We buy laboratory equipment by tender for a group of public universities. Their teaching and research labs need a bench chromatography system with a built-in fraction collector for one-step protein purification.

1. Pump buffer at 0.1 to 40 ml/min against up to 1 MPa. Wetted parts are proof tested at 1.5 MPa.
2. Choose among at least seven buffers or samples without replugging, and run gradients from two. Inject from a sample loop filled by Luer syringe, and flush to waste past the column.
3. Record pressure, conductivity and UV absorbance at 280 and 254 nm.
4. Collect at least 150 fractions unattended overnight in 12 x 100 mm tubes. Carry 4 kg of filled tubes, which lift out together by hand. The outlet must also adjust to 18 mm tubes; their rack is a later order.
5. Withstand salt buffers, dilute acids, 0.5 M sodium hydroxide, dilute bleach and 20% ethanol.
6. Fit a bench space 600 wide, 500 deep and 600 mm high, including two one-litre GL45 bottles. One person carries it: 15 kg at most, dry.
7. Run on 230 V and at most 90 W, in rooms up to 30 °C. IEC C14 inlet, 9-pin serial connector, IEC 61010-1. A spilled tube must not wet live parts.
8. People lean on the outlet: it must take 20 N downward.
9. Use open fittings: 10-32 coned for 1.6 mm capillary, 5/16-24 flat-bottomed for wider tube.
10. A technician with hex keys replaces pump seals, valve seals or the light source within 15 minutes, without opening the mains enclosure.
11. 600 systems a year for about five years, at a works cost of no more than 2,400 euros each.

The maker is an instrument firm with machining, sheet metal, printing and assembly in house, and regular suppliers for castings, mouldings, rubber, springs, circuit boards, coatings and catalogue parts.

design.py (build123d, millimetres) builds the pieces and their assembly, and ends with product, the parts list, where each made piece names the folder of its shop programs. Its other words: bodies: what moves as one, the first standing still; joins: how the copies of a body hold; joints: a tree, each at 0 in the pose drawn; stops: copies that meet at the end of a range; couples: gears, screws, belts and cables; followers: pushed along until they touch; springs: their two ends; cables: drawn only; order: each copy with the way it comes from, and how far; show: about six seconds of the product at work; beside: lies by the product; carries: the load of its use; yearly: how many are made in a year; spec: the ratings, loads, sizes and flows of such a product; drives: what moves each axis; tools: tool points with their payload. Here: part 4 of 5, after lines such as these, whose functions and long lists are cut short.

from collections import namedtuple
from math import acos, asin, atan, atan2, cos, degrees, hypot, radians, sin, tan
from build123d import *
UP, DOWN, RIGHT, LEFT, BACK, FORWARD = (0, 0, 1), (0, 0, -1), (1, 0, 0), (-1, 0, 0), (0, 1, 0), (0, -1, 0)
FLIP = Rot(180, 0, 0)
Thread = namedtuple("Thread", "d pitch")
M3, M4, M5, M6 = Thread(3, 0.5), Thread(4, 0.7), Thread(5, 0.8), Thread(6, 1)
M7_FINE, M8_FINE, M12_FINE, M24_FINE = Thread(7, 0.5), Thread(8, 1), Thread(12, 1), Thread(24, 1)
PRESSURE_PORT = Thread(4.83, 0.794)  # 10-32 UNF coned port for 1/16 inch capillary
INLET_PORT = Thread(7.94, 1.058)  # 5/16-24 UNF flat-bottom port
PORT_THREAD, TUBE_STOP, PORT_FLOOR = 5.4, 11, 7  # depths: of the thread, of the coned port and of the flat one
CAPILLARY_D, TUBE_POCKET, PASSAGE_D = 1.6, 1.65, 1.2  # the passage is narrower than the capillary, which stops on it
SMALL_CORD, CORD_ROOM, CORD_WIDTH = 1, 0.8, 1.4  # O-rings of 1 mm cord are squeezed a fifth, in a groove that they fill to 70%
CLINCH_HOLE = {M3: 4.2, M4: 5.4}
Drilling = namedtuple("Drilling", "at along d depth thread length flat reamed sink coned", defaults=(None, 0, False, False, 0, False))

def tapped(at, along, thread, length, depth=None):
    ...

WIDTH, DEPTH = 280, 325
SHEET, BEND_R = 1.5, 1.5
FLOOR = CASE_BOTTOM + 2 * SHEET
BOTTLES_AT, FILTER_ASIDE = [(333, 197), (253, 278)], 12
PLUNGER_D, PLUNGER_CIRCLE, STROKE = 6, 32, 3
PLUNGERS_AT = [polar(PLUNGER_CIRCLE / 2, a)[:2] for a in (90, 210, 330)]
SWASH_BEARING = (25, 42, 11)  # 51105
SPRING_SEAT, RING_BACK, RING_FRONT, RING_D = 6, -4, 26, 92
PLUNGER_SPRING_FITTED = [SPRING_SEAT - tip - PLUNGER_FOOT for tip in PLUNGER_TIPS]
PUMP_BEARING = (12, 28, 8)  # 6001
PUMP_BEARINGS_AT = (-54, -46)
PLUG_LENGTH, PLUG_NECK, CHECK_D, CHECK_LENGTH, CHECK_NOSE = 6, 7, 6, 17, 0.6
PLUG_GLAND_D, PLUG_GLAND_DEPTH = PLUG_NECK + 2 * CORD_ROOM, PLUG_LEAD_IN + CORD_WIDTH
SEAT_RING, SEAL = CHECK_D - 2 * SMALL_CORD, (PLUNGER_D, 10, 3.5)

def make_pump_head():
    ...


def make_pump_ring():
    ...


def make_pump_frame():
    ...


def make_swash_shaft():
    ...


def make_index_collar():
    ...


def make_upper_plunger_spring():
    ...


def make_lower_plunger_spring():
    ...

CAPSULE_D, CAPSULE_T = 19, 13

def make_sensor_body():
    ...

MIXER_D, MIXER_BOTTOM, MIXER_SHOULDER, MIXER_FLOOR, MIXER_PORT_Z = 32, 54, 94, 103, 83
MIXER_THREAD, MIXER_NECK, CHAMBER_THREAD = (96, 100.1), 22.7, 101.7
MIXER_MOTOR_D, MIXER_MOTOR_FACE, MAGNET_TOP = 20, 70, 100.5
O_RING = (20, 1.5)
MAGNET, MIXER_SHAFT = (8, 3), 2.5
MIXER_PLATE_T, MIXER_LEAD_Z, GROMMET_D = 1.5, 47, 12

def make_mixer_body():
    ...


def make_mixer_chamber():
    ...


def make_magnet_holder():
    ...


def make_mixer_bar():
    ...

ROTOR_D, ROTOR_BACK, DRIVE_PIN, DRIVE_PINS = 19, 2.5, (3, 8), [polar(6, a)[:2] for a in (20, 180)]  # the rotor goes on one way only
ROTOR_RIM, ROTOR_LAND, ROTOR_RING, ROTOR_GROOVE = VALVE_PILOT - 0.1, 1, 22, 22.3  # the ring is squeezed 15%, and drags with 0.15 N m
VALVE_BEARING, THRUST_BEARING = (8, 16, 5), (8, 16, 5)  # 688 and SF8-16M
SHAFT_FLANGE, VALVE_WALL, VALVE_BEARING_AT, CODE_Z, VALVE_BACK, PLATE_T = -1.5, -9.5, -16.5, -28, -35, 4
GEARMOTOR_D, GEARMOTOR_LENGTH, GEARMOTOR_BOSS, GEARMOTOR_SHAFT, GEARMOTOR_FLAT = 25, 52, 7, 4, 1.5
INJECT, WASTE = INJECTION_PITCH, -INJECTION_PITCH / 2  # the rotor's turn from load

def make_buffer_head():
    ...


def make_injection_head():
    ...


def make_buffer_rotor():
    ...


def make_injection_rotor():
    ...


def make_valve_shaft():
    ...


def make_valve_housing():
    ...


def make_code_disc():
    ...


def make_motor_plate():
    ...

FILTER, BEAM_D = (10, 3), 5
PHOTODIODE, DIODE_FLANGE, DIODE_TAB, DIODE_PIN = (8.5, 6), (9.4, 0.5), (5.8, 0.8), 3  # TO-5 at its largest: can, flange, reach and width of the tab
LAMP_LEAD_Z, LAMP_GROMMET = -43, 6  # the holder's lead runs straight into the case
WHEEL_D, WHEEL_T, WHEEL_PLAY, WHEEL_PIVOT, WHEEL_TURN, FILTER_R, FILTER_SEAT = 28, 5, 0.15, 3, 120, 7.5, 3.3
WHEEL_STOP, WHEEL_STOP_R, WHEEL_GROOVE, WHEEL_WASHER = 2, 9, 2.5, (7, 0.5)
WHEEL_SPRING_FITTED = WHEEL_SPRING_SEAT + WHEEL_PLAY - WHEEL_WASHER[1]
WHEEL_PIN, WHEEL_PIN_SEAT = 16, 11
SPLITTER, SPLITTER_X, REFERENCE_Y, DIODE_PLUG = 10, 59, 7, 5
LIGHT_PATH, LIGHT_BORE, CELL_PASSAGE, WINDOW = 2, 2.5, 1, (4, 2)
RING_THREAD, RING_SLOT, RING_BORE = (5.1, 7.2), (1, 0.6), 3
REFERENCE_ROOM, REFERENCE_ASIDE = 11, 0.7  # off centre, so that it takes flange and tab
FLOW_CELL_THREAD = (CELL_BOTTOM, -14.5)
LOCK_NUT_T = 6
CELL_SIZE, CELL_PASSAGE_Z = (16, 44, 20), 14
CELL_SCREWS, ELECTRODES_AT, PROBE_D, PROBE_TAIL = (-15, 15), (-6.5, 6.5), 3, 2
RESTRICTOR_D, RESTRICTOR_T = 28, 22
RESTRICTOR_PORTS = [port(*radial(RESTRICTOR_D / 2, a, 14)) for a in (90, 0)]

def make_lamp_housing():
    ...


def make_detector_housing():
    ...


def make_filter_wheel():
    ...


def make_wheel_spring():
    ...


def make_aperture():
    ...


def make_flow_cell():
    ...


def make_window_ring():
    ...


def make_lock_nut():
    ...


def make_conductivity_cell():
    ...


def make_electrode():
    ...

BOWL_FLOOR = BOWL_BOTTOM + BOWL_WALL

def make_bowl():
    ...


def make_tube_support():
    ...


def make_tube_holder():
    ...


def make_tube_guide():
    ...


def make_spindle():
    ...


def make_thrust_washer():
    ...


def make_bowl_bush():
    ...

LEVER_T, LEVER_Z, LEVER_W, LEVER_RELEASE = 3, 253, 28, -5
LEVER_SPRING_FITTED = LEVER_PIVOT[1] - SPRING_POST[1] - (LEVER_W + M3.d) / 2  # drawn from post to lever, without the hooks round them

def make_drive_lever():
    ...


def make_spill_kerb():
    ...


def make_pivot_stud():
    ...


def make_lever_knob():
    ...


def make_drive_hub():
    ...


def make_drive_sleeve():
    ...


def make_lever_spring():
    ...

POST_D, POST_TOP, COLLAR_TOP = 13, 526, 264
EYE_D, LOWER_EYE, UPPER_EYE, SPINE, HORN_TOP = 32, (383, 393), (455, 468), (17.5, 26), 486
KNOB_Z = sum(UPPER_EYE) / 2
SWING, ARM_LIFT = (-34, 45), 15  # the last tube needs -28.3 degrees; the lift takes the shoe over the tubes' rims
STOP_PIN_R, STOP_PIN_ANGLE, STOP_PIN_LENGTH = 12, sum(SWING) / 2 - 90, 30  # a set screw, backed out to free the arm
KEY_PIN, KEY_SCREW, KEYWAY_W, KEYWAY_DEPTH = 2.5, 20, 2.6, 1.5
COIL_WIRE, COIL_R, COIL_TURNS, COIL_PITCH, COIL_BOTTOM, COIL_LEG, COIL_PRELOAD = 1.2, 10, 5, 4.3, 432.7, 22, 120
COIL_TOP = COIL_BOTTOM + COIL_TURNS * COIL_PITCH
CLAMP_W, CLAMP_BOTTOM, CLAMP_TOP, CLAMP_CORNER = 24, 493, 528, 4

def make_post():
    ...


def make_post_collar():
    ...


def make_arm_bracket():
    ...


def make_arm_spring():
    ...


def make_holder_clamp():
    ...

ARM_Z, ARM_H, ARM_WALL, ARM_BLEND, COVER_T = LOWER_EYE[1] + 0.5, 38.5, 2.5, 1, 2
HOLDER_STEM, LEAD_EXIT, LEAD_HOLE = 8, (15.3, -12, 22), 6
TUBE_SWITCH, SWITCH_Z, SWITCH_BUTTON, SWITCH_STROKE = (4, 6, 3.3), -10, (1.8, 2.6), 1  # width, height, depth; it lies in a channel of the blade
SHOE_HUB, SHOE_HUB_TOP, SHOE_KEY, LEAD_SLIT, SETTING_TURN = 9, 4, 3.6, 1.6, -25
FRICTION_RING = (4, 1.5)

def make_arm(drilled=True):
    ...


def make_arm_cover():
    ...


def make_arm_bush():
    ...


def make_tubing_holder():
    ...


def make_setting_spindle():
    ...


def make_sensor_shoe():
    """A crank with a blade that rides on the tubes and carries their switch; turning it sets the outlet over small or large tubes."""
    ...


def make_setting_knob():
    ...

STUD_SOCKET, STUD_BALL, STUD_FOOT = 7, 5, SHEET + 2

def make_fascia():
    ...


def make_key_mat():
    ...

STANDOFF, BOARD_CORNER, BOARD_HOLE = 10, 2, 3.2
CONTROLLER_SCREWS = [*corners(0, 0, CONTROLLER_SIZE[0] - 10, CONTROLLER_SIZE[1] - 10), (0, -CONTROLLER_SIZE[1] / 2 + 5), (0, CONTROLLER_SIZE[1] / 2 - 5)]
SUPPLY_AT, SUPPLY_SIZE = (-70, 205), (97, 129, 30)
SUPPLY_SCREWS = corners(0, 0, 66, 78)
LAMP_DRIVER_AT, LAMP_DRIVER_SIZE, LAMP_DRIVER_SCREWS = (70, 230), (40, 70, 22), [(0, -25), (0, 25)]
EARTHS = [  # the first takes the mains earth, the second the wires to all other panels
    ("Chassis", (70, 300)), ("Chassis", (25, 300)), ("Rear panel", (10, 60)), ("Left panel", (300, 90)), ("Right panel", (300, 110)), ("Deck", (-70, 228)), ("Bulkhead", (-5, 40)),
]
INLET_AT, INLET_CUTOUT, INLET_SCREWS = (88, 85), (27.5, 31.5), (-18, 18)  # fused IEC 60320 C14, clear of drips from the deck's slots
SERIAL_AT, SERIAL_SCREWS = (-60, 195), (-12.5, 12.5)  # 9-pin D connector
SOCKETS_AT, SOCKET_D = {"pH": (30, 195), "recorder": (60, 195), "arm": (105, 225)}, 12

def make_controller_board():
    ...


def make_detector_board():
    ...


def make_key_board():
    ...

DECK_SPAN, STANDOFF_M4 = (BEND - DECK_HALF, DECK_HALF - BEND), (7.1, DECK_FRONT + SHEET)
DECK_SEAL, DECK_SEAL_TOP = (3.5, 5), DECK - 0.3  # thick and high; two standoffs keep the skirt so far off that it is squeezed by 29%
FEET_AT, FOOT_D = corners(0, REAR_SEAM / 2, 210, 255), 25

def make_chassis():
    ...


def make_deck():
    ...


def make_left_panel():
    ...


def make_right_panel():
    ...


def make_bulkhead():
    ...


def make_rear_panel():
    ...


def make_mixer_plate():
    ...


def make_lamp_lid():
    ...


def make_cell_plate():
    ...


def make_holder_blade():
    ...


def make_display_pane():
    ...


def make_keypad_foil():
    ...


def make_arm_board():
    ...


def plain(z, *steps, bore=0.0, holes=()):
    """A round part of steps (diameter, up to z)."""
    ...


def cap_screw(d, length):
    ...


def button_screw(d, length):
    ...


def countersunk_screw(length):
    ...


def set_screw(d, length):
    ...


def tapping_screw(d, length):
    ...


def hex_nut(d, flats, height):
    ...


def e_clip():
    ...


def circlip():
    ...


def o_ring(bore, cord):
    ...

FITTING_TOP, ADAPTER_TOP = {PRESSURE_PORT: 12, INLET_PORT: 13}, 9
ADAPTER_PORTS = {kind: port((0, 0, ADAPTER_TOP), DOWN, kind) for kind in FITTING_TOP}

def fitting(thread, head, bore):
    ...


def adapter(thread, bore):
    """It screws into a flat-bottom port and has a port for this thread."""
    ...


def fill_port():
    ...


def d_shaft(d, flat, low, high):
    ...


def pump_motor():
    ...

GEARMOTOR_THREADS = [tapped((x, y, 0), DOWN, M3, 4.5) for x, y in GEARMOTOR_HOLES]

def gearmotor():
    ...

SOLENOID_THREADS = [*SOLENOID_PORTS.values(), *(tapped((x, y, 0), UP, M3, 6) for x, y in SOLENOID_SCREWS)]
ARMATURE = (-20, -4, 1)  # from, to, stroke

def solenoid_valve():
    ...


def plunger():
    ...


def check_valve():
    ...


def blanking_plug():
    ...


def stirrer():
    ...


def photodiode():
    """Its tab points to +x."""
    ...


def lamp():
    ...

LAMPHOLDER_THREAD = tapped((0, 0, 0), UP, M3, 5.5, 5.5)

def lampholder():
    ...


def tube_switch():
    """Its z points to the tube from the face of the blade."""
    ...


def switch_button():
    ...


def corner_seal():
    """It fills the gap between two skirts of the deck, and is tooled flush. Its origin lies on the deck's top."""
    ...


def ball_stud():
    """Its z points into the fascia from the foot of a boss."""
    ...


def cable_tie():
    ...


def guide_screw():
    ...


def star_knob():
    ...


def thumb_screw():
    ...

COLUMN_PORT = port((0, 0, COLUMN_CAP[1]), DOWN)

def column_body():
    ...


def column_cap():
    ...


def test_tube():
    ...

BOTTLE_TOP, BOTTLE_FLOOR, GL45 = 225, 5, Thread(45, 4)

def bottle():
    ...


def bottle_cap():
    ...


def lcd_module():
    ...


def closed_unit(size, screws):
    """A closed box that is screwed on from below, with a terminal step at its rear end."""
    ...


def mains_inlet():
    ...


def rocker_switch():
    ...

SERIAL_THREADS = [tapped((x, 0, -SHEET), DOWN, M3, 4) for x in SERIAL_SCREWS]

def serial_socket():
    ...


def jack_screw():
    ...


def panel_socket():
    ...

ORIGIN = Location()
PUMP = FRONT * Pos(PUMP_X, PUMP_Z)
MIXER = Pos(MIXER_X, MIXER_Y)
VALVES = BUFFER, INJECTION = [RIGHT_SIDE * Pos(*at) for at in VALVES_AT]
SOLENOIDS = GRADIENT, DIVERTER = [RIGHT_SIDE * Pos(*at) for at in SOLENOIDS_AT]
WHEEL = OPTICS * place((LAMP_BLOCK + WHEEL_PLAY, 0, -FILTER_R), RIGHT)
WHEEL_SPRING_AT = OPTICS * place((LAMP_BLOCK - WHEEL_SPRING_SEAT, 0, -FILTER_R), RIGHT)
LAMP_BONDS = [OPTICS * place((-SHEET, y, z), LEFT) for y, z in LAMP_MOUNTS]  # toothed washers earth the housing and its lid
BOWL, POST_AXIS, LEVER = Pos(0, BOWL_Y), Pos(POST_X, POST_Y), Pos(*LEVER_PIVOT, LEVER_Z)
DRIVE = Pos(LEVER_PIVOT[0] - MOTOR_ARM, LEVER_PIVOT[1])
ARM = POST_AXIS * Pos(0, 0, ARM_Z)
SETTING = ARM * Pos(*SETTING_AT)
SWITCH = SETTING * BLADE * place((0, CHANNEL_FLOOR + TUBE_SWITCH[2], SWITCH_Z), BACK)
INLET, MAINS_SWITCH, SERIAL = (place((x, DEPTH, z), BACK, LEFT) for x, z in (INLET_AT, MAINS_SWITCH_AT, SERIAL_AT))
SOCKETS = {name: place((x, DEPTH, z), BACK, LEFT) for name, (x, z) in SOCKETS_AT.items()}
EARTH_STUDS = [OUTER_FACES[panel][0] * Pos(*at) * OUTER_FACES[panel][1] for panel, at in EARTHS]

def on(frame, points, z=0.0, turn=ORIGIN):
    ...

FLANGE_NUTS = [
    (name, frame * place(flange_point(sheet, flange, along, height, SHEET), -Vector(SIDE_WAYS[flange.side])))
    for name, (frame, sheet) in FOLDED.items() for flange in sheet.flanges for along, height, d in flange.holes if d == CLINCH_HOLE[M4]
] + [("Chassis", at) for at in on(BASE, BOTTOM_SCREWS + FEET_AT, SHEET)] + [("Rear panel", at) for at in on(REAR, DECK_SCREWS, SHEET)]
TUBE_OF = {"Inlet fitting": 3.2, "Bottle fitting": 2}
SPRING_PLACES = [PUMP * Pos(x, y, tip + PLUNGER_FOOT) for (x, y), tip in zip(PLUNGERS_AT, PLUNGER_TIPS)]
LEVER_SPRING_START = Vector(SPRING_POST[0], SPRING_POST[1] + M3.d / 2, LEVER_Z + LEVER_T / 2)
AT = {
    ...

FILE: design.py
    "Earth stud": EARTH_STUDS, "Earth washer": [*(at * Pos(0, 0, SHEET) for at in EARTH_STUDS), *LAMP_BONDS],
    "Earth nut": [at * Pos(0, 0, SHEET + 0.8) for at in EARTH_STUDS],
    "Mains inlet": [INLET], "Inlet screw": on(INLET, [(x, 0) for x in INLET_SCREWS], 3), "Inlet nut": on(INLET, [(x, 0) for x in INLET_SCREWS], -SHEET, FLIP),
    "Mains switch": [MAINS_SWITCH], "Serial socket": [SERIAL], "Jack screw": on(SERIAL, [(x, 0) for x in SERIAL_SCREWS]), "Signal socket": list(SOCKETS.values()),
    "Socket nut": [at * Pos(0, 0, -SHEET) * FLIP for at in SOCKETS.values()], "Arm plug": [SOCKETS["arm"]],
    "Bottle": on(ORIGIN, BOTTLES_AT), "Bottle cap": on(ORIGIN, BOTTLES_AT), "Inlet filter": on(ORIGIN, [(x - FILTER_ASIDE, y - FILTER_ASIDE) for x, y in BOTTLES_AT], BOTTLE_FLOOR),
}


def every(name, shape):
    return [at * shape for at in AT[name]]


if __name__ == "__main__":
    assembly = Compound(children=[
        *every("Chassis", make_chassis()),  # Chassis
        *every("Deck", make_deck()),  # Deck
        *every("Left panel", make_left_panel()),  # Left panel
        *every("Right panel", make_right_panel()),  # Right panel
        *every("Bulkhead", make_bulkhead()),  # Bulkhead
        *every("Rear panel", make_rear_panel()),  # Rear panel
        *every("Clinch nut", plain(-0.9, (CLINCH_HOLE[M4], 0), (7.9, 2), bore=M4.d)),  # Clinch nut
        *every("Case screw", button_screw(4, 8)),  # Case screw
        *every("Deck standoff", plain(0, STANDOFF_M4, bore=M4.d)),  # Deck standoff
        *every("Deck seal", Box(WIDTH, *DECK_SEAL, align=(Align.CENTER, Align.MIN, Align.MAX))),  # Deck seal
        *every("Corner seal", corner_seal()),  # Corner seal
        *every("Foot", plain(0, (FOOT_D, FLOOR - SHEET), bore=4.3, holes=[Drilling((0, 0, 0), UP, 11, FLOOR - SHEET - 6, flat=True)])),  # Foot
        *every("Foot screw", button_screw(4, 12)),  # Foot screw
        *every("Fascia", make_fascia()),  # Fascia
        *every("Fascia stud", ball_stud()),  # Fascia stud
        *every("Stud socket", plain(-1, (STUD_SOCKET + 2, 0), (STUD_SOCKET, SHEET), (STUD_SOCKET + 2, STUD_FOOT - 1), bore=STUD_BALL - 1)),  # Stud socket
        *every("Display pane", make_display_pane()),  # Display pane
        *every("Display", lcd_module()),  # Display
        *every("Keypad foil", make_keypad_foil()),  # Keypad foil

        *every("Key mat", make_key_mat()),  # Key mat
        *every("Key board", make_key_board()),  # Key board
        *every("Small screw", tapping_screw(2.2, 6.5)),  # Small screw
        *every("Pump frame", make_pump_frame()),  # Pump frame
        *every("Pump ring", make_pump_ring()),  # Pump ring
        *every("Pump head", make_pump_head()),  # Pump head
        *every("Swash shaft", make_swash_shaft()),  # Swash shaft
        *every("Swash bearing", plain(0, SWASH_BEARING[1:], bore=SWASH_BEARING[0])),  # Swash bearing
        *every("Index collar", make_index_collar()),  # Index collar
        *every("Pump bearing inner", plain(0, (17.1, PUMP_BEARING[2]), bore=PUMP_BEARING[0])),  # Pump bearing inner
        *every("Pump bearing outer", plain(0, PUMP_BEARING[1:], bore=17.7)),  # Pump bearing outer
        *every("Pump motor", pump_motor()),  # Pump motor
        *every("Pump motor shaft", d_shaft(6.35, 2.7, -45, 20.6)),  # Pump motor shaft
        *every("Pump motor screw", cap_screw(4, 12)),  # Pump motor screw
        *every("Collar screw", set_screw(4, 12)),  # Collar screw
        *every("Plunger", plunger()),  # Plunger
        *every("Upper plunger spring", make_upper_plunger_spring()),  # Upper plunger spring
        *every("Lower plunger spring", make_lower_plunger_spring()),  # Lower plunger spring
        *every("Plunger seal", plain(0, SEAL[1:], bore=SEAL[0])),  # Plunger seal
        *every("Outlet check valve", check_valve()),  # Outlet check valve
        *every("Inlet check valve", check_valve()),  # Inlet check valve
        *every("Head plug", blanking_plug()),  # Head plug
        *every("Seat ring", o_ring(SEAT_RING, SMALL_CORD)),  # Seat ring
        *every("Plug ring", o_ring(PLUG_NECK, SMALL_CORD)),  # Plug ring
        *every("Head dowel", plain(0, (3, 10))),  # Head dowel
        *every("Pump screw", cap_screw(4, 30)),  # Pump screw
        *every("Position sensor", plain(0, (M5.d, 30))),  # Position sensor
        *every("Sensor nut", hex_nut(5, 8, 2.5)),  # Sensor nut
        *every("Sensor body", make_sensor_body()),  # Sensor body
        *every("Pressure capsule", plain(0, (CAPSULE_D, CAPSULE_T))),  # Pressure capsule
        *every("Unit screw", cap_screw(3, 8)),  # Unit screw
        *every("Mixer plate", make_mixer_plate()),  # Mixer plate
        *every("Plate screw", button_screw(3, 6)),  # Plate screw
        *every("Plate nut", plain(-0.9, (CLINCH_HOLE[M3], 0), (6.3, 1.5), bore=M3.d)),  # Plate nut
        *every("Mixer bar", make_mixer_bar()),  # Mixer bar
        *every("Mixer body", make_mixer_body()),  # Mixer body
        *every("Mixer chamber", make_mixer_chamber()),  # Mixer chamber
        *every("Mixer seal", o_ring(*O_RING)),  # Mixer seal
        *every("Stirrer", stirrer()),  # Stirrer
        *every("Mixer motor", plain(-15, (MIXER_MOTOR_D, 0), holes=[Drilling((0, 0, 0), DOWN, MIXER_SHAFT + 0.05, 12, flat=True)])),  # Mixer motor
        *every("Mixer motor shaft", plain(-12, (MIXER_SHAFT, 10))),  # Mixer motor shaft
        *every("Magnet holder", make_magnet_holder()),  # Magnet holder
        *every("Drive magnet", plain(0, MAGNET)),  # Drive magnet
        *every("Mixer motor screw", set_screw(3, 6)),  # Mixer motor screw
        *every("Thumb screw", thumb_screw()),  # Thumb screw
        *every("Buffer head", make_buffer_head()),  # Buffer head
        *every("Buffer rotor", make_buffer_rotor()),  # Buffer rotor
        *every("Injection head", make_injection_head()),  # Injection head
        *every("Injection rotor", make_injection_rotor()),  # Injection rotor
        *every("Rotor seal", o_ring(ROTOR_RING, SMALL_CORD)),  # Rotor seal
        *every("Valve housing", make_valve_housing()),  # Valve housing
        *every("Valve shaft", make_valve_shaft()),  # Valve shaft
        *every("Code disc", make_code_disc()),  # Code disc
        *every("Motor plate", make_motor_plate()),  # Motor plate
        *every("Drive pin", plain(0, DRIVE_PIN)),  # Drive pin
        *every("Thrust bearing", plain(0, THRUST_BEARING[1:], bore=THRUST_BEARING[0])),  # Thrust bearing
        *every("Disc springs", plain(0, (18, SHAFT_FLANGE - THRUST_BEARING[2] - VALVE_WALL), bore=8.2)),  # Disc springs
        *every("Valve bearing inner", plain(0, (10.6, VALVE_BEARING[2]), bore=VALVE_BEARING[0])),  # Valve bearing inner
        *every("Valve bearing outer", plain(0, VALVE_BEARING[1:], bore=11.05)),  # Valve bearing outer
        *every("Valve motor", gearmotor()),  # Valve motor
        *every("Valve motor shaft", d_shaft(GEARMOTOR_SHAFT, GEARMOTOR_FLAT, -15, 16)),  # Valve motor shaft
        *every("Valve motor screw", countersunk_screw(8)),  # Valve motor screw
        *every("Code disc screw", set_screw(3, 8)),  # Code disc screw
        *every("Motor plate screw", cap_screw(3, 10)),  # Motor plate screw
        *every("Housing screw", button_screw(3, 6)),  # Housing screw
        *every("Valve dowel", plain(0, (3, 10))),  # Valve dowel
        *every("Valve washer", plain(0, (7, 0.5), bore=3.2)),  # Valve washer
        *every("Valve screw", cap_screw(3, 35)),  # Valve screw
        *every("Solenoid valve", solenoid_valve()),  # Solenoid valve
        *every("Solenoid armature", plain(ARMATURE[0], (6, ARMATURE[1]))),  # Solenoid armature
        *every("Lamp housing", make_lamp_housing()),  # Lamp housing
        *every("Detector housing", make_detector_housing()),  # Detector housing
        *every("Lamp", lamp()),  # Lamp
        *every("Lampholder", lampholder()),  # Lampholder
        *every("Lampholder screw", button_screw(3, 10)),  # Lampholder screw
        *every("Lamp lid", make_lamp_lid()),  # Lamp lid
        *every("Lid washer", plain(0, (6, 0.4), bore=3.2)),  # Lid washer
        *every("Lamp grommet", plain(-SHEET - 4, (5.5, -SHEET - 1.2), (LAMP_GROMMET + 2, -SHEET), (LAMP_GROMMET, 0), (LAMP_GROMMET + 2, 1.5), bore=3)),  # Lamp grommet
        *every("Filter wheel", make_filter_wheel()),  # Filter wheel
        *every("Wheel pivot", plain(0, (WHEEL_PIVOT, WHEEL_PIN))),  # Wheel pivot
        *every("Wheel stop", plain(0, (WHEEL_STOP, 6))),  # Wheel stop
        *every("Wheel spring", make_wheel_spring()),  # Wheel spring
        *every("Wheel washer", plain(0, WHEEL_WASHER, bore=3.2)),  # Wheel washer
        *every("Filter", plain(0, FILTER)),  # Filter
        *every("Second filter", plain(0, FILTER)),  # Second filter
        *every("Beam splitter", Box(SPLITTER, SPLITTER, SPLITTER)),  # Beam splitter
        *every("Aperture", make_aperture()),  # Aperture
        *every("Photodiode", photodiode()),  # Photodiode
        *every("Diode plug", plain(-DIODE_PLUG, (REFERENCE_ROOM + 0.3, 0), bore=2.5, holes=[Drilling((0, 0, 0), DOWN, 7.6, DIODE_PIN + 0.6, flat=True)])),  # Diode plug
        *every("Detector screw", cap_screw(3, 25)),  # Detector screw
        *every("Optics screw", cap_screw(4, 10)),  # Optics screw
        *every("Flow cell", make_flow_cell()),  # Flow cell
        *every("Cell window", plain(0, WINDOW)),  # Cell window
        *every("Window seal", o_ring(WINDOW[0], SMALL_CORD)),  # Window seal
        *every("Window ring", make_window_ring()),  # Window ring
        *every("Cell pin", plain(0, (2, 8))),  # Cell pin
        *every("Lock nut", make_lock_nut()),  # Lock nut
        *every("Column", column_body()),  # Column
        *every("Column cap", column_cap()),  # Column cap
        *every("Conductivity cell", make_conductivity_cell()),  # Conductivity cell
        *every("Electrode", make_electrode()),  # Electrode
        *every("Temperature probe", plain(-4, (PROBE_TAIL, 0), (PROBE_D, CELL_PASSAGE_Z - 0.8))),  # Temperature probe
        *every("Probe seal", o_ring(PROBE_D, SMALL_CORD)),  # Probe seal
        *every("Cell plate", make_cell_plate()),  # Cell plate
        *every("Restrictor", plain(0, (RESTRICTOR_D, RESTRICTOR_T), holes=[*RESTRICTOR_PORTS, tapped((0, 0, 0), UP, M4, 9.5, 10)])),  # Restrictor
        *every("Capillary fitting", fitting(PRESSURE_PORT, 9.5, CAPILLARY_D)),  # Capillary fitting
        *every("Inlet fitting", fitting(INLET_PORT, 11, TUBE_OF["Inlet fitting"])),  # Inlet fitting
        *every("Bottle fitting", fitting(INLET_PORT, 11, TUBE_OF["Bottle fitting"])),  # Bottle fitting
        *every("Stop plug", fitting(PRESSURE_PORT, 9.5, 0)),  # Stop plug
        *every("Purge plug", fitting(INLET_PORT, 11, 0)),  # Purge plug
        *every("Capillary adapter", adapter(PRESSURE_PORT, PASSAGE_D)),  # Capillary adapter
        *every("Suction adapter", adapter(INLET_PORT, 2.5)),  # Suction adapter
        *every("Fill port", fill_port()),  # Fill port
        *every("Loop tie", cable_tie()),  # Loop tie
        *every("Spindle", make_spindle()),  # Spindle
        *every("Spindle washer", plain(0, (24, 1.6), bore=6.4)),  # Spindle washer
        *every("Spindle screw", cap_screw(6, 12)),  # Spindle screw
        *every("Thrust washer", make_thrust_washer()),  # Thrust washer
        *every("Bowl bush", make_bowl_bush()),  # Bowl bush
        *every("Circlip", circlip()),  # Circlip
        *every("Bowl", make_bowl()),  # Bowl
        *every("Tube support", make_tube_support()),  # Tube support
        *every("Tube holder", make_tube_holder()),  # Tube holder
        *every("Tube guide", make_tube_guide()),  # Tube guide
        *every("Test tube", test_tube()),  # Test tube
        *every("Spill kerb", make_spill_kerb()),  # Spill kerb
        *every("Drive lever", make_drive_lever()),  # Drive lever
        *every("Pivot stud", make_pivot_stud()),  # Pivot stud
        *every("Stud washer", plain(0, (12, 1.6), bore=6.4)),  # Stud washer
        *every("Stud clip", e_clip()),  # Stud clip
        *every("Lever knob", make_lever_knob()),  # Lever knob
        *every("Lever spring", make_lever_spring()),  # Lever spring
        *every("Spring post", cap_screw(3, 10)),  # Spring post
        *every("Spring post nut", hex_nut(3, 5.5, 2.4)),  # Spring post nut
        *every("Bowl motor", gearmotor()),  # Bowl motor
        *every("Bowl motor shaft", d_shaft(GEARMOTOR_SHAFT, GEARMOTOR_FLAT, -15, 16)),  # Bowl motor shaft
        *every("Bowl motor screw", countersunk_screw(6)),  # Bowl motor screw
        *every("Drive hub", make_drive_hub()),  # Drive hub
        *every("Hub screw", set_screw(3, 4)),  # Hub screw
        *every("Drive sleeve", make_drive_sleeve()),  # Drive sleeve
        *every("Post", make_post()),  # Post
        *every("Post collar", make_post_collar()),  # Post collar
        *every("Post screw", cap_screw(6, 12)),  # Post screw
        *every("Post stud", plain(0, (KEY_PIN, 8))),  # Post stud
        *every("Arm bracket", make_arm_bracket()),  # Arm bracket
        *every("Lock knob", star_knob()),  # Lock knob
        *every("Stop pin", set_screw(4, STOP_PIN_LENGTH)),  # Stop pin
        *every("Key screw", plain(0, (KEY_PIN, 2), (M4.d, KEY_SCREW))),  # Key screw
        *every("Guide screw", guide_screw()),  # Guide screw
        *every("Lead grommet", plain(-ARM_WALL - 1.2, (8, -ARM_WALL), (LEAD_HOLE, 0), (8, 1.5), (5.5, 4), bore=3.5)),  # Lead grommet
        *every("Arm spring", make_arm_spring()),  # Arm spring
        *every("Arm", make_arm()),  # Arm
        *every("Arm cover", make_arm_cover()),  # Arm cover
        *every("Arm bush", make_arm_bush()),  # Arm bush
        *every("Cover screw", tapping_screw(2.9, 9.5)),  # Cover screw
        *every("Arm board", make_arm_board()),  # Arm board
        *every("Tubing holder", make_tubing_holder()),  # Tubing holder
        *every("Setting spindle", make_setting_spindle()),  # Setting spindle
        *every("Sensor shoe", make_sensor_shoe()),  # Sensor shoe
        *every("Shoe screw", button_screw(3, 8)),  # Shoe screw
        *every("Tube switch", tube_switch()),  # Tube switch
        *every("Switch button", switch_button()),  # Switch button
        *every("Setting knob", make_setting_knob()),  # Setting knob
        *every("Friction ring", o_ring(*FRICTION_RING)),  # Friction ring
        *every("Holder clamp", make_holder_clamp()),  # Holder clamp
        *every("Holder blade", make_holder_blade()),  # Holder blade
        *every("Clamp screw", set_screw(4, 6)),  # Clamp screw
        *every("Controller board", make_controller_board()),  # Controller board
        *every("Detector board", make_detector_board()),  # Detector board
        *every("Standoff", plain(0, (CLINCH_HOLE[M3], STANDOFF), bore=M3.d)),  # Standoff
        *every("Board screw", button_screw(3, 8)),  # Board screw
        *every("Button screw", button_screw(3, 6)),  # Button screw
        *every("Power supply", closed_unit(SUPPLY_SIZE, SUPPLY_SCREWS)),  # Power supply
        *every("Lamp driver", closed_unit(LAMP_DRIVER_SIZE, LAMP_DRIVER_SCREWS)),  # Lamp driver
        *every("Grommet", plain(-SHEET - 2, (GROMMET_D + 4, -SHEET), (GROMMET_D, 0), (GROMMET_D + 4, 2), bore=9)),  # Grommet
        *every("Earth stud", plain(0, (M4.d, 12))),  # Earth stud
        *every("Earth washer", plain(0, (8, 0.8), bore=4.3)),  # Earth washer
        *every("Earth nut", hex_nut(4, 7, 3.2)),  # Earth nut
        *every("Mains inlet", mains_inlet()),  # Mains inlet
        *every("Inlet screw", button_screw(3, 10)),  # Inlet screw
        *every("Inlet nut", hex_nut(3, 5.5, 2.4)),  # Inlet nut
        *every("Mains switch", rocker_switch()),  # Mains switch
        *every("Serial socket", serial_socket()),  # Serial socket
        *every("Jack screw", jack_screw()),  # Jack screw
        *every("Signal socket", panel_socket()),  # Signal socket
        *every("Socket nut", hex_nut(SOCKET_D, 15, 2.5)),  # Socket nut
        *every("Arm plug", plain(-6, (8, 3), (12, 22), (7, 30))),  # Arm plug
        *every("Bottle", bottle()),  # Bottle
        *every("Bottle cap", bottle_cap()),  # Bottle cap
        *every("Inlet filter", plain(0, (14, 16), (6, 22))),  # Inlet filter
    ])

# ---------------------------------------------------------------- Pieces

GREY, BLACK, BEIGE, STEEL = "#58595c paint", "#1b1b1d plastic", "#d3c196 plastic", "stainless steel"
ANODISED = "#222225 anodised"
ACETAL, ALUMINIUM, STAINLESS, DC01 = "acetal (POM)", "aluminium 6061-T6", "stainless steel 303", "steel DC01"
WETTED = "PPSU"


def thread(kind, start, end, male=False):
    return {"male": male, "d": kind.d, "pitch": kind.pitch, "from": list(start), "to": list(end)}


def threads_of(holes):
    return [thread(h.thread, h.at, Vector(h.at) + Vector(h.along) * h.length) for h in holes]


def male(kind, low, high):
    return [thread(kind, (0, 0, high), (0, 0, low), True)]


def female(kind, low, high):
    return [thread(kind, (0, 0, low), (0, 0, high))]


def unit(name, material, finish, grams, threads=(), **more):
    return {"bought": name, "material": material, "finish": finish, "grams": grams, **({"threads": list(threads)} if threads else {}), **more}


MADE = {
    "Chassis": (DC01, GREY), "Deck": (DC01, GREY), "Left panel": (DC01, GREY), "Right panel": (DC01, GREY), "Bulkhead": (DC01, GREY), "Rear panel": (DC01, GREY),
    "Fascia": ("PC-ABS V0", "#58595c plastic"), "Display pane": ("acrylic", "#86b818 clear"), "Keypad foil": ("PET", "#2c2d31 plastic"), "Key mat": ("silicone", "#75777b plastic"),
    "Pump frame": (ALUMINIUM, "aluminium"), "Pump ring": (ACETAL, "#2a2b2e plastic"), "Pump head": (WETTED, "#202125 plastic"),
    "Swash shaft": (STAINLESS, STEEL), "Index collar": (ALUMINIUM, "aluminium"),
    "Upper plunger spring": ("stainless steel 304", STEEL), "Lower plunger spring": ("stainless steel 304", STEEL),
    "Sensor body": (WETTED, BLACK), "Mixer plate": (DC01, "#1b1b1d paint"), "Mixer bar": (ALUMINIUM, ANODISED), "Mixer body": (WETTED, BLACK),
    "Mixer chamber": (WETTED, BLACK), "Magnet holder": (ALUMINIUM, "aluminium"),
    "Buffer head": (WETTED, BEIGE), "Injection head": (WETTED, BEIGE), "Buffer rotor": ("PTFE", "white plastic"), "Injection rotor": ("PTFE", "white plastic"),
    "Valve housing": (ALUMINIUM, ANODISED), "Valve shaft": (STAINLESS, STEEL), "Code disc": (ALUMINIUM, "aluminium"), "Motor plate": (ALUMINIUM, "aluminium"),
    "Lamp housing": (ALUMINIUM, ANODISED), "Detector housing": (ALUMINIUM, ANODISED), "Lamp lid": (DC01, GREY),
    "Flow cell": (WETTED, BLACK), "Lock nut": (ACETAL, "#c4c4be plastic"), "Conductivity cell": (WETTED, BLACK), "Electrode": ("titanium grade 2", STEEL),
    "Aperture": (ACETAL, BLACK), "Cell plate": ("PET", BLACK), "Filter wheel": (ALUMINIUM, ANODISED), "Spill kerb": ("ABS", "#58595c plastic"),
    "Spindle": (STAINLESS, STEEL), "Thrust washer": ("PTFE", "white plastic"), "Bowl bush": (ACETAL, BLACK), "Bowl": ("PP", "#6f7177 plastic"),
    "Tube support": ("PP", "#85878a plastic"), "Tube holder": ("PP", "#85878a plastic"), "Tube guide": ("PP", "#a5a7a0 plastic"),
    "Drive lever": ("aluminium 5052-H32", "aluminium"), "Pivot stud": (STAINLESS, STEEL), "Lever knob": (ALUMINIUM, ANODISED), "Lever spring": ("stainless steel 304", STEEL),
    "Drive hub": (ALUMINIUM, "aluminium"), "Drive sleeve": ("rubber EPDM", "black rubber"),
    "Post": (STAINLESS, STEEL), "Post collar": (ALUMINIUM, ANODISED),
    "Arm bracket": (ALUMINIUM, ANODISED), "Arm spring": ("stainless steel 304", STEEL), "Arm": ("ABS", "#38383c plastic"), "Arm cover": ("ABS", "#38383c plastic"),
    "Arm bush": (ACETAL, "#d4d4d2 plastic"), "Tubing holder": (ACETAL, BLACK), "Setting spindle": (STAINLESS, STEEL),
    "Sensor shoe": ("ABS", "#c8c8c4 plastic"), "Setting knob": (ACETAL, "#c4162e plastic"), "Holder clamp": (ALUMINIUM, ANODISED), "Holder blade": (DC01, GREY),
    "Controller board": ("FR4", "green"), "Detector board": ("FR4", "green"), "Key board": ("FR4", "green"), "Arm board": ("FR4", "green"),
    "Window ring": (WETTED, BLACK), "Wheel spring": ("stainless steel 304", STEEL),
}
MADE_THREADS = {
    "Mixer body": male(M24_FINE, *MIXER_THREAD), "Mixer chamber": female(M24_FINE, MIXER_SHOULDER, CHAMBER_THREAD),
    "Flow cell": male(M12_FINE, *FLOW_CELL_THREAD), "Lock nut": female(M12_FINE, 0, LOCK_NUT_T), "Window ring": male(M7_FINE, *RING_THREAD),
}
STANDARD = {
    "Clinch nut": "CLINCH M4", "Deck standoff": "STANDOFF M4x4", "Case screw": "ISO7380 M4x8", "Foot screw": "ISO7380 M4x12", "Cover screw": "TAPPING 2.9x9.5",
    "Small screw": "TAPPING 2.2x6.5", "Pump bearing inner": "BEARING 6001", "Pump bearing outer": "BEARING 6001", "Pump motor screw": "ISO4762 M4x12",
    "Collar screw": "ISO4026 M4x12", "Head dowel": "ISO2338 3x10", "Pump screw": "ISO4762 M4x30", "Unit screw": "ISO4762 M3x8",
    "Mixer motor screw": "ISO4026 M3x6", "Drive pin": "ISO2338 3x8",
    "Valve motor screw": "ISO10642 M3x8", "Code disc screw": "ISO4026 M3x8", "Motor plate screw": "ISO4762 M3x10", "Detector screw": "ISO4762 M3x25",
    "Optics screw": "ISO4762 M4x10", "Cell pin": "ISO2338 2x8", "Spindle screw": "ISO4762 M6x12", "Stud washer": "ISO7089 M6", "Stud clip": "DIN6799 5",
    "Bowl motor screw": "ISO10642 M3x6", "Hub screw": "ISO4026 M3x4", "Post screw": "ISO4762 M6x12", "Stop pin": "ISO4026 M4x30",
    "Spring post": "ISO4762 M3x10", "Spring post nut": "ISO4032 M3",
    "Friction ring": "ORING 4x1.5", "Sensor nut": "ISO4035 M5", "Plate nut": "CLINCH M3", "Post stud": "STUD M2.5x8",
    "Wheel pivot": "ISO2338 3x16", "Wheel stop": "ISO2338 2x6", "Wheel washer": "NYLON M3", "Lampholder screw": "ISO7380 M3x10",
    "Clamp screw": "ISO4026 M4x6", "Board screw": "ISO7380 M3x8", "Button screw": "ISO7380 M3x6",
    "Earth nut": "ISO4032 M4", "Inlet screw": "ISO7380 M3x10", "Inlet nut": "ISO4032 M3", "Mains switch": "SWITCH rocker",
}
PUMP_MOTOR, MIXER_MOTOR = "stepper motor NEMA 23 x 56, 24 V drive, 1.5 A, 0.9 N m holding", "stepper motor 20 x 15, coils of 20 ohm chopped to 0.16 A, 0.5 W, 0.002 N m"
VALVE_MOTOR, BOWL_MOTOR = "geared DC motor 25 mm 100:1, 24 V 4 W, 0.8 N m", "geared DC motor 25 mm 20:1, 24 V 2 W, 0.06 N m"
SOLENOID = "3/2 solenoid isolation valve, common port at the side, normally open port in the face, PEEK and EPDM, 24 V 2.5 W"
COLUMN_NAME, DETECTOR_SWITCH = "prepacked 5 ml chromatography column", "sealed detector switch 4 x 6 x 3.3 with leads, 0.15 N, 5 V 1 mA"
FITTING_THREAD = {kind: male(kind, 0.6 - PORT_THREAD, 1) for kind in FITTING_TOP}
BOUGHT = {
    "Standoff": {"bought": "STANDOFF M3x10", "finish": GREY},
    "Earth stud": {"bought": "STUD M4x12", "finish": GREY},  # its flush head is coated with the panel
    **{
        name: {"bought": f"ORING {size}", "material": "rubber EPDM"}
        for name, size in {"Mixer seal": "20x1.5", "Plug ring": "7x1", "Seat ring": "4x1", "Window seal": "4x1", "Probe seal": "3x1"}.items()
    },
    **{
        name: {"bought": size, "material": "stainless steel 304"}
        for name, size in {
            "Valve screw": "ISO4762 M3x35", "Valve washer": "ISO7089 M3", "Housing screw": "ISO7380 M3x6", "Valve dowel": "ISO2338 3x10", "Shoe screw": "ISO7380 M3x8",
        }.items()
    },
    **{name: {"bought": "BEARING 688", "material": "stainless steel 420"} for name in ("Valve bearing inner", "Valve bearing outer")},
    "Rotor seal": {"bought": "ORING 22x1", "material": "rubber EPDM"},
    "Plate screw": {"bought": "ISO7380 M3x6", "finish": "blackened steel"},
    "Deck seal": unit("self-adhesive closed-cell EPDM foam strip 3.5 x 5", "foam", "black rubber", 0.8),
    "Corner seal": unit("grey polymer seam sealer", "rubber", GREY, 0.1),
    "Fascia stud": unit("ball stud 5 with a thread-forming shank 2.9 x 5.5", "steel", "zinc steel", 1, male(Thread(2.9, -1.1), 0, 5.5)),
    "Stud socket": unit("rubber socket for a ball stud 5, hole 7", "rubber", "black rubber", 0.2),
    "Foot": unit("screw-on rubber foot 25 x 15.5 with a steel washer moulded in", "rubber", "black rubber", 8),
    "Display": unit("LCD module 2 x 20, 116 x 37 x 13.5, yellow-green backlight, 5 V 0.5 W", "glass", "#86b818 plastic", 45),
    "Swash bearing": unit("thrust ball bearing 51105", "bearing steel 100Cr6", "steel", 56),
    "Pump motor": unit(PUMP_MOTOR, "steel", "black paint", 665), "Pump motor shaft": unit(PUMP_MOTOR, "steel", "steel", 15),
    "Plunger": unit("zirconia plunger 6 mm with hardened stainless foot", "ceramic", "white plastic", 11),
    "Plunger seal": unit("spring-energised lip seal 6 x 10 x 3.5, UHMW-PE", "HDPE", "white plastic", 0.3),
    "Outlet check valve": unit("outlet check valve cartridge 6 x 17, ruby ball in PEEK", "PEEK", BEIGE, 0.7),
    "Inlet check valve": unit("inlet check valve cartridge 6 x 17, ruby ball in PEEK", "PEEK", BEIGE, 0.7),
    "Head plug": unit("screw plug M8 x 1 with a neck for an O-ring, PEEK", "PEEK", "#77787c plastic", 0.7, male(M8_FINE, -PLUG_LENGTH, -PLUG_GLAND_DEPTH)),
    "Position sensor": unit("reflective optical sensor M5 x 30, 5 V 20 mA", "stainless steel 303", STEEL, 5, male(M5, 0, 30)),
    "Pressure capsule": unit("pressure capsule 19 mm, 0 to 2 MPa, isolated diaphragm with EPDM seal, 5 V", "titanium grade 2", STEEL, 14),
    "Drive magnet": unit("NdFeB magnet 8 x 3, magnetised across its diameter", "steel", "chrome", 1.1),
    "Stirrer": unit("stirring bar 10 x 3, magnet steel in a PTFE skin", "steel", "white plastic", 0.4),
    "Mixer motor": unit(MIXER_MOTOR, "steel", "zinc steel", 22), "Mixer motor shaft": unit(MIXER_MOTOR, "steel", "steel", 0.8),
    "Thumb screw": unit("knurled thumb screw M4 x 25", "stainless steel 303", "blackened steel", 4, male(M4, 0, 25)),
    "Thrust bearing": unit("stainless thrust ball bearing SF8-16M", "stainless steel 420", STEEL, 4),
    "Disc springs": unit("stack of 3 stainless disc springs DIN 2093 18 x 8.2 x 0.8, 3.9 free, 590 N as fitted", "stainless spring steel 301", STEEL, 3),
    "Valve motor": unit(VALVE_MOTOR, "steel", "zinc steel", 105, threads_of(GEARMOTOR_THREADS)), "Valve motor shaft": unit(VALVE_MOTOR, "steel", "steel", 3),
    "Bowl motor": unit(BOWL_MOTOR, "steel", "zinc steel", 90, threads_of(GEARMOTOR_THREADS)), "Bowl motor shaft": unit(BOWL_MOTOR, "steel", "steel", 3),
    "Solenoid valve": unit(SOLENOID, "PEEK", "#1c2030 plastic", 62, threads_of(SOLENOID_THREADS)), "Solenoid armature": unit(SOLENOID, "stainless steel 430", "steel", 4),
    "Lamp": unit("low-pressure mercury lamp 254 nm, with phosphor for 280 nm, 3 W, two-pin base and ceramic cap", "glass", "clear", 10),
    "Lampholder": unit("ceramic two-pin lampholder 14 x 12 with a high-voltage lead", "ceramic", "white plastic", 5, threads_of([LAMPHOLDER_THREAD])),
    "Lamp grommet": unit("strain-relief grommet 3 x 6", "rubber", "black rubber", 0.3),
    "Lid washer": unit("toothed lock washer DIN 6798 A3.2", "stainless spring steel 301", STEEL, 0.05),
    "Filter": unit("interference filter 280 nm, 10 x 3", "glass", "clear", 0.6), "Second filter": unit("interference filter 254 nm, 10 x 3", "glass", "clear", 0.6),
    "Beam splitter": unit("fused silica beam splitter cube 10, 50:50", "glass", "clear", 2.2),
    "Photodiode": unit("SiC UV photodiode TO-5, blind to daylight", "steel", "steel", 1), "Diode plug": unit("rubber lead plug for a hole of 11, 5 long", "rubber", "black rubber", 0.3),
    "Cell window": unit("quartz window 4 x 2", "glass", "clear", 0.1),
    "Column": unit(COLUMN_NAME, "PP", "#bcd8d0 plastic", 7, FITTING_THREAD[PRESSURE_PORT]), "Column cap": unit(COLUMN_NAME, "PP", "#c4162e plastic", 4, threads_of([COLUMN_PORT])),
    "Temperature probe": unit("NTC probe in a shouldered titanium sheath 3 x 13", "titanium grade 2", STEEL, 0.5),
    "Restrictor": unit("back-pressure regulator 0.2 MPa, PEEK", "PEEK", BLACK, 13, threads_of([*RESTRICTOR_PORTS, tapped((0, 0, 0), UP, M4, 9.5)])),
    "Capillary fitting": unit("fingertight fitting 10-32 UNF, coned, PEEK", "PEEK", BLACK, 0.9, FITTING_THREAD[PRESSURE_PORT]),
    **{name: unit(f"flat-bottom tubing connector 5/16-24 UNF for {d} mm tube, PEEK", "PEEK", BLACK, 1.4, FITTING_THREAD[INLET_PORT]) for name, d in TUBE_OF.items()},
    "Stop plug": unit("stop plug 10-32 UNF, PEEK", "PEEK", BLACK, 0.9, FITTING_THREAD[PRESSURE_PORT]),
    "Purge plug": unit("flat-bottom stop plug 5/16-24 UNF, PEEK", "PEEK", BLACK, 1.4, FITTING_THREAD[INLET_PORT]),
    **{
        name: unit(f"adapter 5/16-24 UNF male to {size} female, PEEK", "PEEK", "#8d8e91 plastic", 1.3, [*FITTING_THREAD[INLET_PORT], *threads_of([ADAPTER_PORTS[kind]])])
        for name, size, kind in (("Capillary adapter", "10-32 UNF", PRESSURE_PORT), ("Suction adapter", "5/16-24 UNF", INLET_PORT))
    },
    "Fill port": unit("Luer fill port 10-32 UNF, PEEK", "PEEK", BLACK, 1.5, FITTING_THREAD[PRESSURE_PORT]),
    "Loop tie": unit("cable tie 2.5, cut short", "PA6", "white plastic", 0.1),
    "Earth washer": unit("toothed lock washer DIN 6798 A4.3", "spring steel", "zinc steel", 0.2),
    "Spindle washer": unit("mudguard washer 6.4 x 24 x 1.6", "stainless steel 304", STEEL, 5),
    "Test tube": unit("test tube 12 x 100", "glass", "clear", 6, prop=True),
    "Lock knob": unit("star knob 38 with brass-tipped stainless stud M5 x 12", "PA6-GF30", BLACK, 18, male(M5, 0, 12)),
    "Key screw": unit("dog point set screw ISO 4028 M4 x 20, with locking patch", STAINLESS, STEEL, 1.6, male(M4, 2, KEY_SCREW)),
    "Guide screw": unit("knurled thumb screw M3 x 6, for a tubing clip", STAINLESS, "blackened steel", 4, male(M3, -6, 0)),
    "Tube switch": unit(DETECTOR_SWITCH, "PBT-GF30", BLACK, 0.2), "Switch button": unit(DETECTOR_SWITCH, "acetal (POM)", BLACK, 0.01),
    "Lead grommet": unit("strain-relief grommet 3.5 x 6", "rubber", "black rubber", 0.3),
    "Circlip": unit("circlip DIN 471 16 x 1, stainless", "stainless spring steel 301", STEEL, 0.8),
    "Power supply": unit("enclosed power supply 100-240 V to 24 V 3.2 A, 75 W, with terminal cover", "aluminium", "aluminium", 340, threads_of(tapped((x, y, 0), UP, M3, 6) for x, y in SUPPLY_SCREWS)),
    "Lamp driver": unit("potted lamp inverter 24 V 5 W", "ABS", BLACK, 75, threads_of(tapped((x, y, 0), UP, M3, 6) for x, y in LAMP_DRIVER_SCREWS)),
    "Grommet": unit("rubber grommet 9 x 12", "rubber", "black rubber", 1),
    "Mains inlet": unit("IEC C14 inlet 250 V with fuse T2.5 A", "PA6-GF30 V0", BLACK, 22),
    "Serial socket": unit("9-pin D connector", "steel", "zinc steel", 8, threads_of(SERIAL_THREADS)),
    "Jack screw": unit("jack screw for D connectors, M3 x 5", "brass C360", "chrome", 0.9, male(M3, -5, 0)),
    "Signal socket": unit("keyed shielded panel socket M12", "brass C360", "chrome", 9, male(M12_FINE, -14, 0)),
    "Socket nut": unit("panel nut M12 x 1", "brass C360", "chrome", 2, female(M12_FINE, 0, 2.5)), "Arm plug": unit("keyed cable plug, 4-pin", "PVC", BLACK, 6),
    "Bottle": unit("laboratory bottle 1 litre GL45", "glass", "clear", 550, male(GL45, 205, BOTTLE_TOP), prop=True),
    "Bottle cap": unit("open-top screw cap GL45", "PP", BLACK, 16, female(GL45, 202, BOTTLE_TOP), prop=True),
    "Inlet filter": unit("solvent inlet filter 14 x 22", "PP", "clear", 2),
}
PIECES = {
    **{name: {"folder": name.lower().replace(" ", "_"), "material": material, "finish": finish} for name, (material, finish) in MADE.items()},
    **{name: {"bought": size} for name, size in STANDARD.items()},
    **BOUGHT,
}
for name, planned in MADE_THREADS.items():
    PIECES[name]["threads"] = planned

# ---------------------------------------------------------------- Bodies, joins and joints


def copies(name, *numbers):
    return [f"{name}-{k}" for k in numbers or range(1, len(AT[name]) + 1)]


def all_of(*names):
    return [copy for name in names for copy in copies(name)]


def placed(copy):
    name, number = copy.rsplit("-", 1)
    return AT[name][int(number) - 1]


def spot(frame, x=0.0, y=0.0, z=0.0):
    return [round(v, 3) for v in (frame * Pos(x, y, z)).position]


def heading(frame, way=UP):
    return [round(v, 4) + 0 for v in (frame * Pos(way)).position - frame.position]


def valve_rotor(k, rotor):
    shared = ("Valve shaft", "Code disc", "Code disc screw", "Thrust bearing", "Valve bearing inner", "Valve motor shaft", "Rotor seal")
    return [rotor, *(f"{name}-{k}" for name in shared), *copies("Drive pin", 2 * k - 1, 2 * k)]


BODIES = {
    "case": copies("Chassis"),
    "pump rotor": all_of("Swash shaft", "Swash bearing", "Pump bearing inner", "Index collar", "Collar screw", "Pump motor shaft"),
    **{f"plunger {k}": copies("Plunger", k) for k in (1, 2, 3)},
    "mixer rotor": all_of("Mixer motor shaft", "Magnet holder", "Drive magnet", "Stirrer"),
    "buffer rotor": valve_rotor(1, "Buffer rotor-1"),
    "injection rotor": valve_rotor(2, "Injection rotor-1"),
    "gradient armature": copies("Solenoid armature", 1),
    "diverter armature": copies("Solenoid armature", 2),
    "bowl": [*all_of("Bowl", "Bowl bush", "Tube support", "Tube holder", "Tube guide", "Test tube"), *copies("Circlip", 1)],
    "lever": [*all_of("Drive lever", "Lever knob", "Bowl motor", "Bowl motor screw"), *copies("Unit screw", 5)],
    "sleeve": all_of("Bowl motor shaft", "Drive hub", "Hub screw", "Drive sleeve"),
    "bracket": all_of("Arm bracket", "Stop pin", "Key screw", "Guide screw"),
    "lock knob": copies("Lock knob"),
    "arm": [*all_of("Arm", "Arm cover", "Arm bush", "Cover screw", "Arm board", "Tubing holder", "Friction ring", "Lead grommet"), *copies("Small screw", 9, 10)],
    "shoe": all_of("Setting spindle", "Sensor shoe", "Shoe screw", "Setting knob", "Tube switch"),
    "switch button": copies("Switch button"),
    "filter wheel": all_of("Filter wheel", "Filter", "Second filter", "Wheel washer"),
}
# Set screws and the screws of motors get a medium thread locker, which no join names
JOINS = [
    *([nut, f"{panel}-1", "press"] for nut, (panel, at) in zip(copies("Clinch nut"), FLANGE_NUTS)),
    *([standoff, "Left panel-1" if k < len(CONTROLLER_SCREWS) else "Right panel-1", "press"] for k, standoff in enumerate(copies("Standoff"))),
    *([stud, f"{panel}-1", "press"] for stud, (panel, at) in zip(copies("Earth stud"), EARTHS)),
    *([standoff, "Deck-1", "press"] for standoff in copies("Deck standoff")), *([seal, "Deck-1", "glue"] for seal in all_of("Deck seal", "Corner seal")),
    ["Post collar-1", "Deck-1", "glue"],  # its flange is bedded in the seam sealer
    ["Keypad foil-1", "Fascia-1", "glue"], ["Display pane-1", "Fascia-1", "glue"], ["Spill kerb-1", "Deck-1", "glue"], ["Post stud-1", "Chassis-1", "press"],
    *([nut, "Bulkhead-1", "press"] for nut in copies("Plate nut")), *([socket, "Bulkhead-1", "snap"] for socket in copies("Stud socket")),
    *([stud, socket, "snap"] for stud, socket in zip(copies("Fascia stud"), copies("Stud socket"))),
    ["Grommet-1", "Right panel-1", "snap"], ["Grommet-2", "Bulkhead-1", "snap"], ["Mains switch-1", "Rear panel-1", "snap"],
    ["Arm plug-1", "Signal socket-3", "press"],  # it is plugged in by hand
    *([ring, "Swash shaft-1", "press"] for ring in copies("Pump bearing inner")),
    ["Swash bearing-1", "Swash shaft-1", "press"],  # only its shaft washer turns; the other wobbles under the plungers, whose springs keep it on
    *([ring, "Pump frame-1", "press"] for ring in copies("Pump bearing outer")),
    *([dowel, "Pump ring-1", "press"] for dowel in copies("Head dowel")),
    *([seal, "Pump head-1", "press"] for seal in copies("Plunger seal")),
    ["Magnet holder-1", "Mixer motor shaft-1", "glue"], ["Drive magnet-1", "Magnet holder-1", "glue"],
    ["Stirrer-1", "Drive magnet-1", "magnet"],  # it lies loose on the floor and is pulled round through it
    *([f"Drive pin-{k}", f"Valve shaft-{(k + 1) // 2}", "press"] for k in (1, 2, 3, 4)),
    *([f"{name}-{k}", f"Valve housing-{k}", "press"] for name in ("Valve bearing outer", "Valve dowel") for k in (1, 2)),
    ["Cell pin-1", "Detector housing-1", "press"], ["Diode plug-1", "Detector housing-1", "press"],
    *([part, "Detector housing-1", "glue"] for part in all_of("Beam splitter", "Photodiode")),
    *([pin, "Lamp housing-1", "press"] for pin in all_of("Wheel pivot", "Wheel stop")), ["Lamp grommet-1", "Right panel-1", "snap"],
    *([disc, "Filter wheel-1", "glue"] for disc in all_of("Filter", "Second filter")), ["Tube switch-1", "Sensor shoe-1", "glue"],
    ["Bowl bush-1", "Bowl-1", "press"], *([disc, "Bowl-1", "rests"] for disc in all_of("Tube support", "Tube holder", "Tube guide")),
    *([tube, "Tube support-1", "rests"] for tube in copies("Test tube")),
    ["Drive sleeve-1", "Drive hub-1", "press"], ["Stud clip-1", "Pivot stud-1", "snap"],
    ["Circlip-1", "Bowl bush-1", "snap"], ["Circlip-2", "Post collar-1", "snap"], ["Lead grommet-1", "Arm-1", "snap"],
    ["Arm bush-1", "Arm-1", "press"], ["Tubing holder-1", "Arm-1", "press"],
    ["Setting knob-1", "Setting spindle-1", "press"],
    *([f"Inlet filter-{k}", f"Bottle-{k}", "rests"] for k in (1, 2)),
]


def joint(name, kind, on_body, moves, frame, z=0.0, **more):
    return {"name": name, "type": kind, "on": on_body, "moves": moves, "at": spot(frame, z=z), "axis": heading(frame), **more}

LIFT = (COLLAR_TOP - LOWER_EYE[0], CLAMP_BOTTOM - UPPER_EYE[1])
LIFTED = {"arm swing.slide": ARM_LIFT}
PARKED = {"arm swing.turn": SWING[1]}
JOINTS = [
    joint("pump", "hinge", "case", "pump rotor", PUMP, PUMP_BEARINGS_AT[1]),
    *(
        joint(f"plunger {k + 1}", "slide", "case", f"plunger {k + 1}", PUMP * Pos(x, y), RING_FRONT / 2, range=[STROKE * (side / 2 - y / PLUNGER_CIRCLE) for side in (-1, 1)])
        for k, (x, y) in enumerate(PLUNGERS_AT)
    ),
    joint("mixer", "hinge", "case", "mixer rotor", MIXER, MIXER_MOTOR_FACE),
    joint("buffer valve", "hinge", "case", "buffer rotor", BUFFER, VALVE_BEARING_AT, range=[0, 315]),
    joint("injection valve", "hinge", "case", "injection rotor", INJECTION, VALVE_BEARING_AT, range=[WASTE, INJECT]),
    joint("gradient valve", "slide", "case", "gradient armature", GRADIENT, ARMATURE[1], range=[0, ARMATURE[2]]),
    joint("diverter valve", "slide", "case", "diverter armature", DIVERTER, ARMATURE[1], range=[0, ARMATURE[2]]),
    joint("bowl", "hinge", "case", "bowl", BOWL, BOWL_FLOOR, lifts_off=True, after=PARKED),
    joint("drive release", "hinge", "case", "lever", LEVER, LEVER_T / 2, range=[LEVER_RELEASE, 0]),
    joint("drive sleeve", "hinge", "lever", "sleeve", DRIVE, LEVER_Z, after=PARKED),
    joint("arm height", "slide", "case", "bracket", POST_AXIS, KNOB_Z, range=list(LIFT), after={"lock knob": 180, **PARKED}, holds_by=["Lock knob-1", "Post-1"]),
    joint("lock knob", "screw", "bracket", "lock knob", AT["Lock knob"][0], 5, pitch=M5.pitch, range=[0, 4500], comes_out=True),
    joint("arm swing", "turn-slide", "bracket", "arm", ARM, ARM_H / 2, range={"turn": list(SWING), "slide": [0, ARM_LIFT]}, after=LIFTED),
    joint("sensor setting", "hinge", "arm", "shoe", SETTING, ARM_H / 2, range=[SETTING_TURN, 0], after=PARKED, holds_by=["Friction ring-1", "Setting knob-1"]),
    joint("tube switch", "slide", "shoe", "switch button", SWITCH, -1, range=[0, SWITCH_STROKE], after=PARKED, holds_by="load"),
    joint("wavelength", "hinge", "case", "filter wheel", WHEEL, WHEEL_T / 2, range=[0, WHEEL_TURN], holds_by=["Detector housing-1", "Filter wheel-1"]),
]
STOPS = [
    {"joint": "drive release", "at": LEVER_RELEASE, "between": ["Lever knob-1", "Deck-1"]},
    {"joint": "drive release", "at": 0, "between": ["Drive sleeve-1", "Bowl-1"]},
    {"joint": "arm height", "at": LIFT[0], "between": ["Arm bracket-1", "Post collar-1"]},
    {"joint": "arm height", "at": LIFT[1], "between": ["Arm bracket-1", "Holder clamp-1"]},
    *({"joint": "arm swing.turn", "at": end, "between": ["Arm cover-1", "Stop pin-1"]} for end in SWING),
    *({"joint": "arm swing.slide", "at": end, "between": ["Arm bush-1", "Arm bracket-1"]} for end in (0, ARM_LIFT)),
    *({"joint": "sensor setting", "at": end, "between": ["Sensor shoe-1", "Arm cover-1"]} for end in (SETTING_TURN, 0)),
    *({"joint": "wavelength", "at": end, "between": ["Filter wheel-1", "Wheel stop-1"]} for end in (0, WHEEL_TURN)),
]
SPRINGS = [
    *(
        {"copy": copy, "from": [f"plunger {k + 1}", spot(SPRING_PLACES[k])], "to": ["case", spot(SPRING_PLACES[k], z=PLUNGER_SPRING_FITTED[k])]}
        for k, copy in enumerate(all_of("Upper plunger spring", "Lower plunger spring"))
    ),
    {"copy": "Lever spring-1", "from": ["case", list(LEVER_SPRING_START)], "to": ["lever", list(LEVER_SPRING_START + Vector(BACK) * LEVER_SPRING_FITTED)]},
    {"copy": "Wheel spring-1", "from": ["case", spot(WHEEL_SPRING_AT)], "to": ["filter wheel", spot(WHEEL_SPRING_AT, z=WHEEL_SPRING_FITTED)]},
    {"copy": "Arm spring-1", "from": ["bracket", spot(POST_AXIS, -COIL_R, COIL_LEG, COIL_TOP)], "to": ["arm", spot(POST_AXIS, -COIL_R, -COIL_LEG, COIL_BOTTOM)]},
]
DRIVES = [
    {"joint": "pump", "by": ["Pump motor-1", "Pump motor shaft-1"], "rated": 0.6, "peak": 0.9, "speed": 1200},
    {"joint": "mixer", "by": ["Mixer motor-1", "Mixer motor shaft-1"], "rated": 0.001, "peak": 0.002, "speed": 3600},
    {"joint": "buffer valve", "by": ["Valve motor-1", "Valve motor shaft-1"], "rated": 0.8, "peak": 1.5, "speed": 180},
    {"joint": "injection valve", "by": ["Valve motor-2", "Valve motor shaft-2"], "rated": 0.8, "peak": 1.5, "speed": 180},
    {"joint": "gradient valve", "by": ["Solenoid valve-1", "Solenoid armature-1"], "rated": 6, "peak": 8, "speed": 35},
    {"joint": "diverter valve", "by": ["Solenoid valve-2", "Solenoid armature-2"], "rated": 6, "peak": 8, "speed": 35},
    {"joint": "bowl", "by": ["Bowl motor-1", "Bowl motor shaft-1"], "rated": 0.35, "peak": 0.6, "speed": 75},  # at the bowl, after the sleeve's 15:1
]
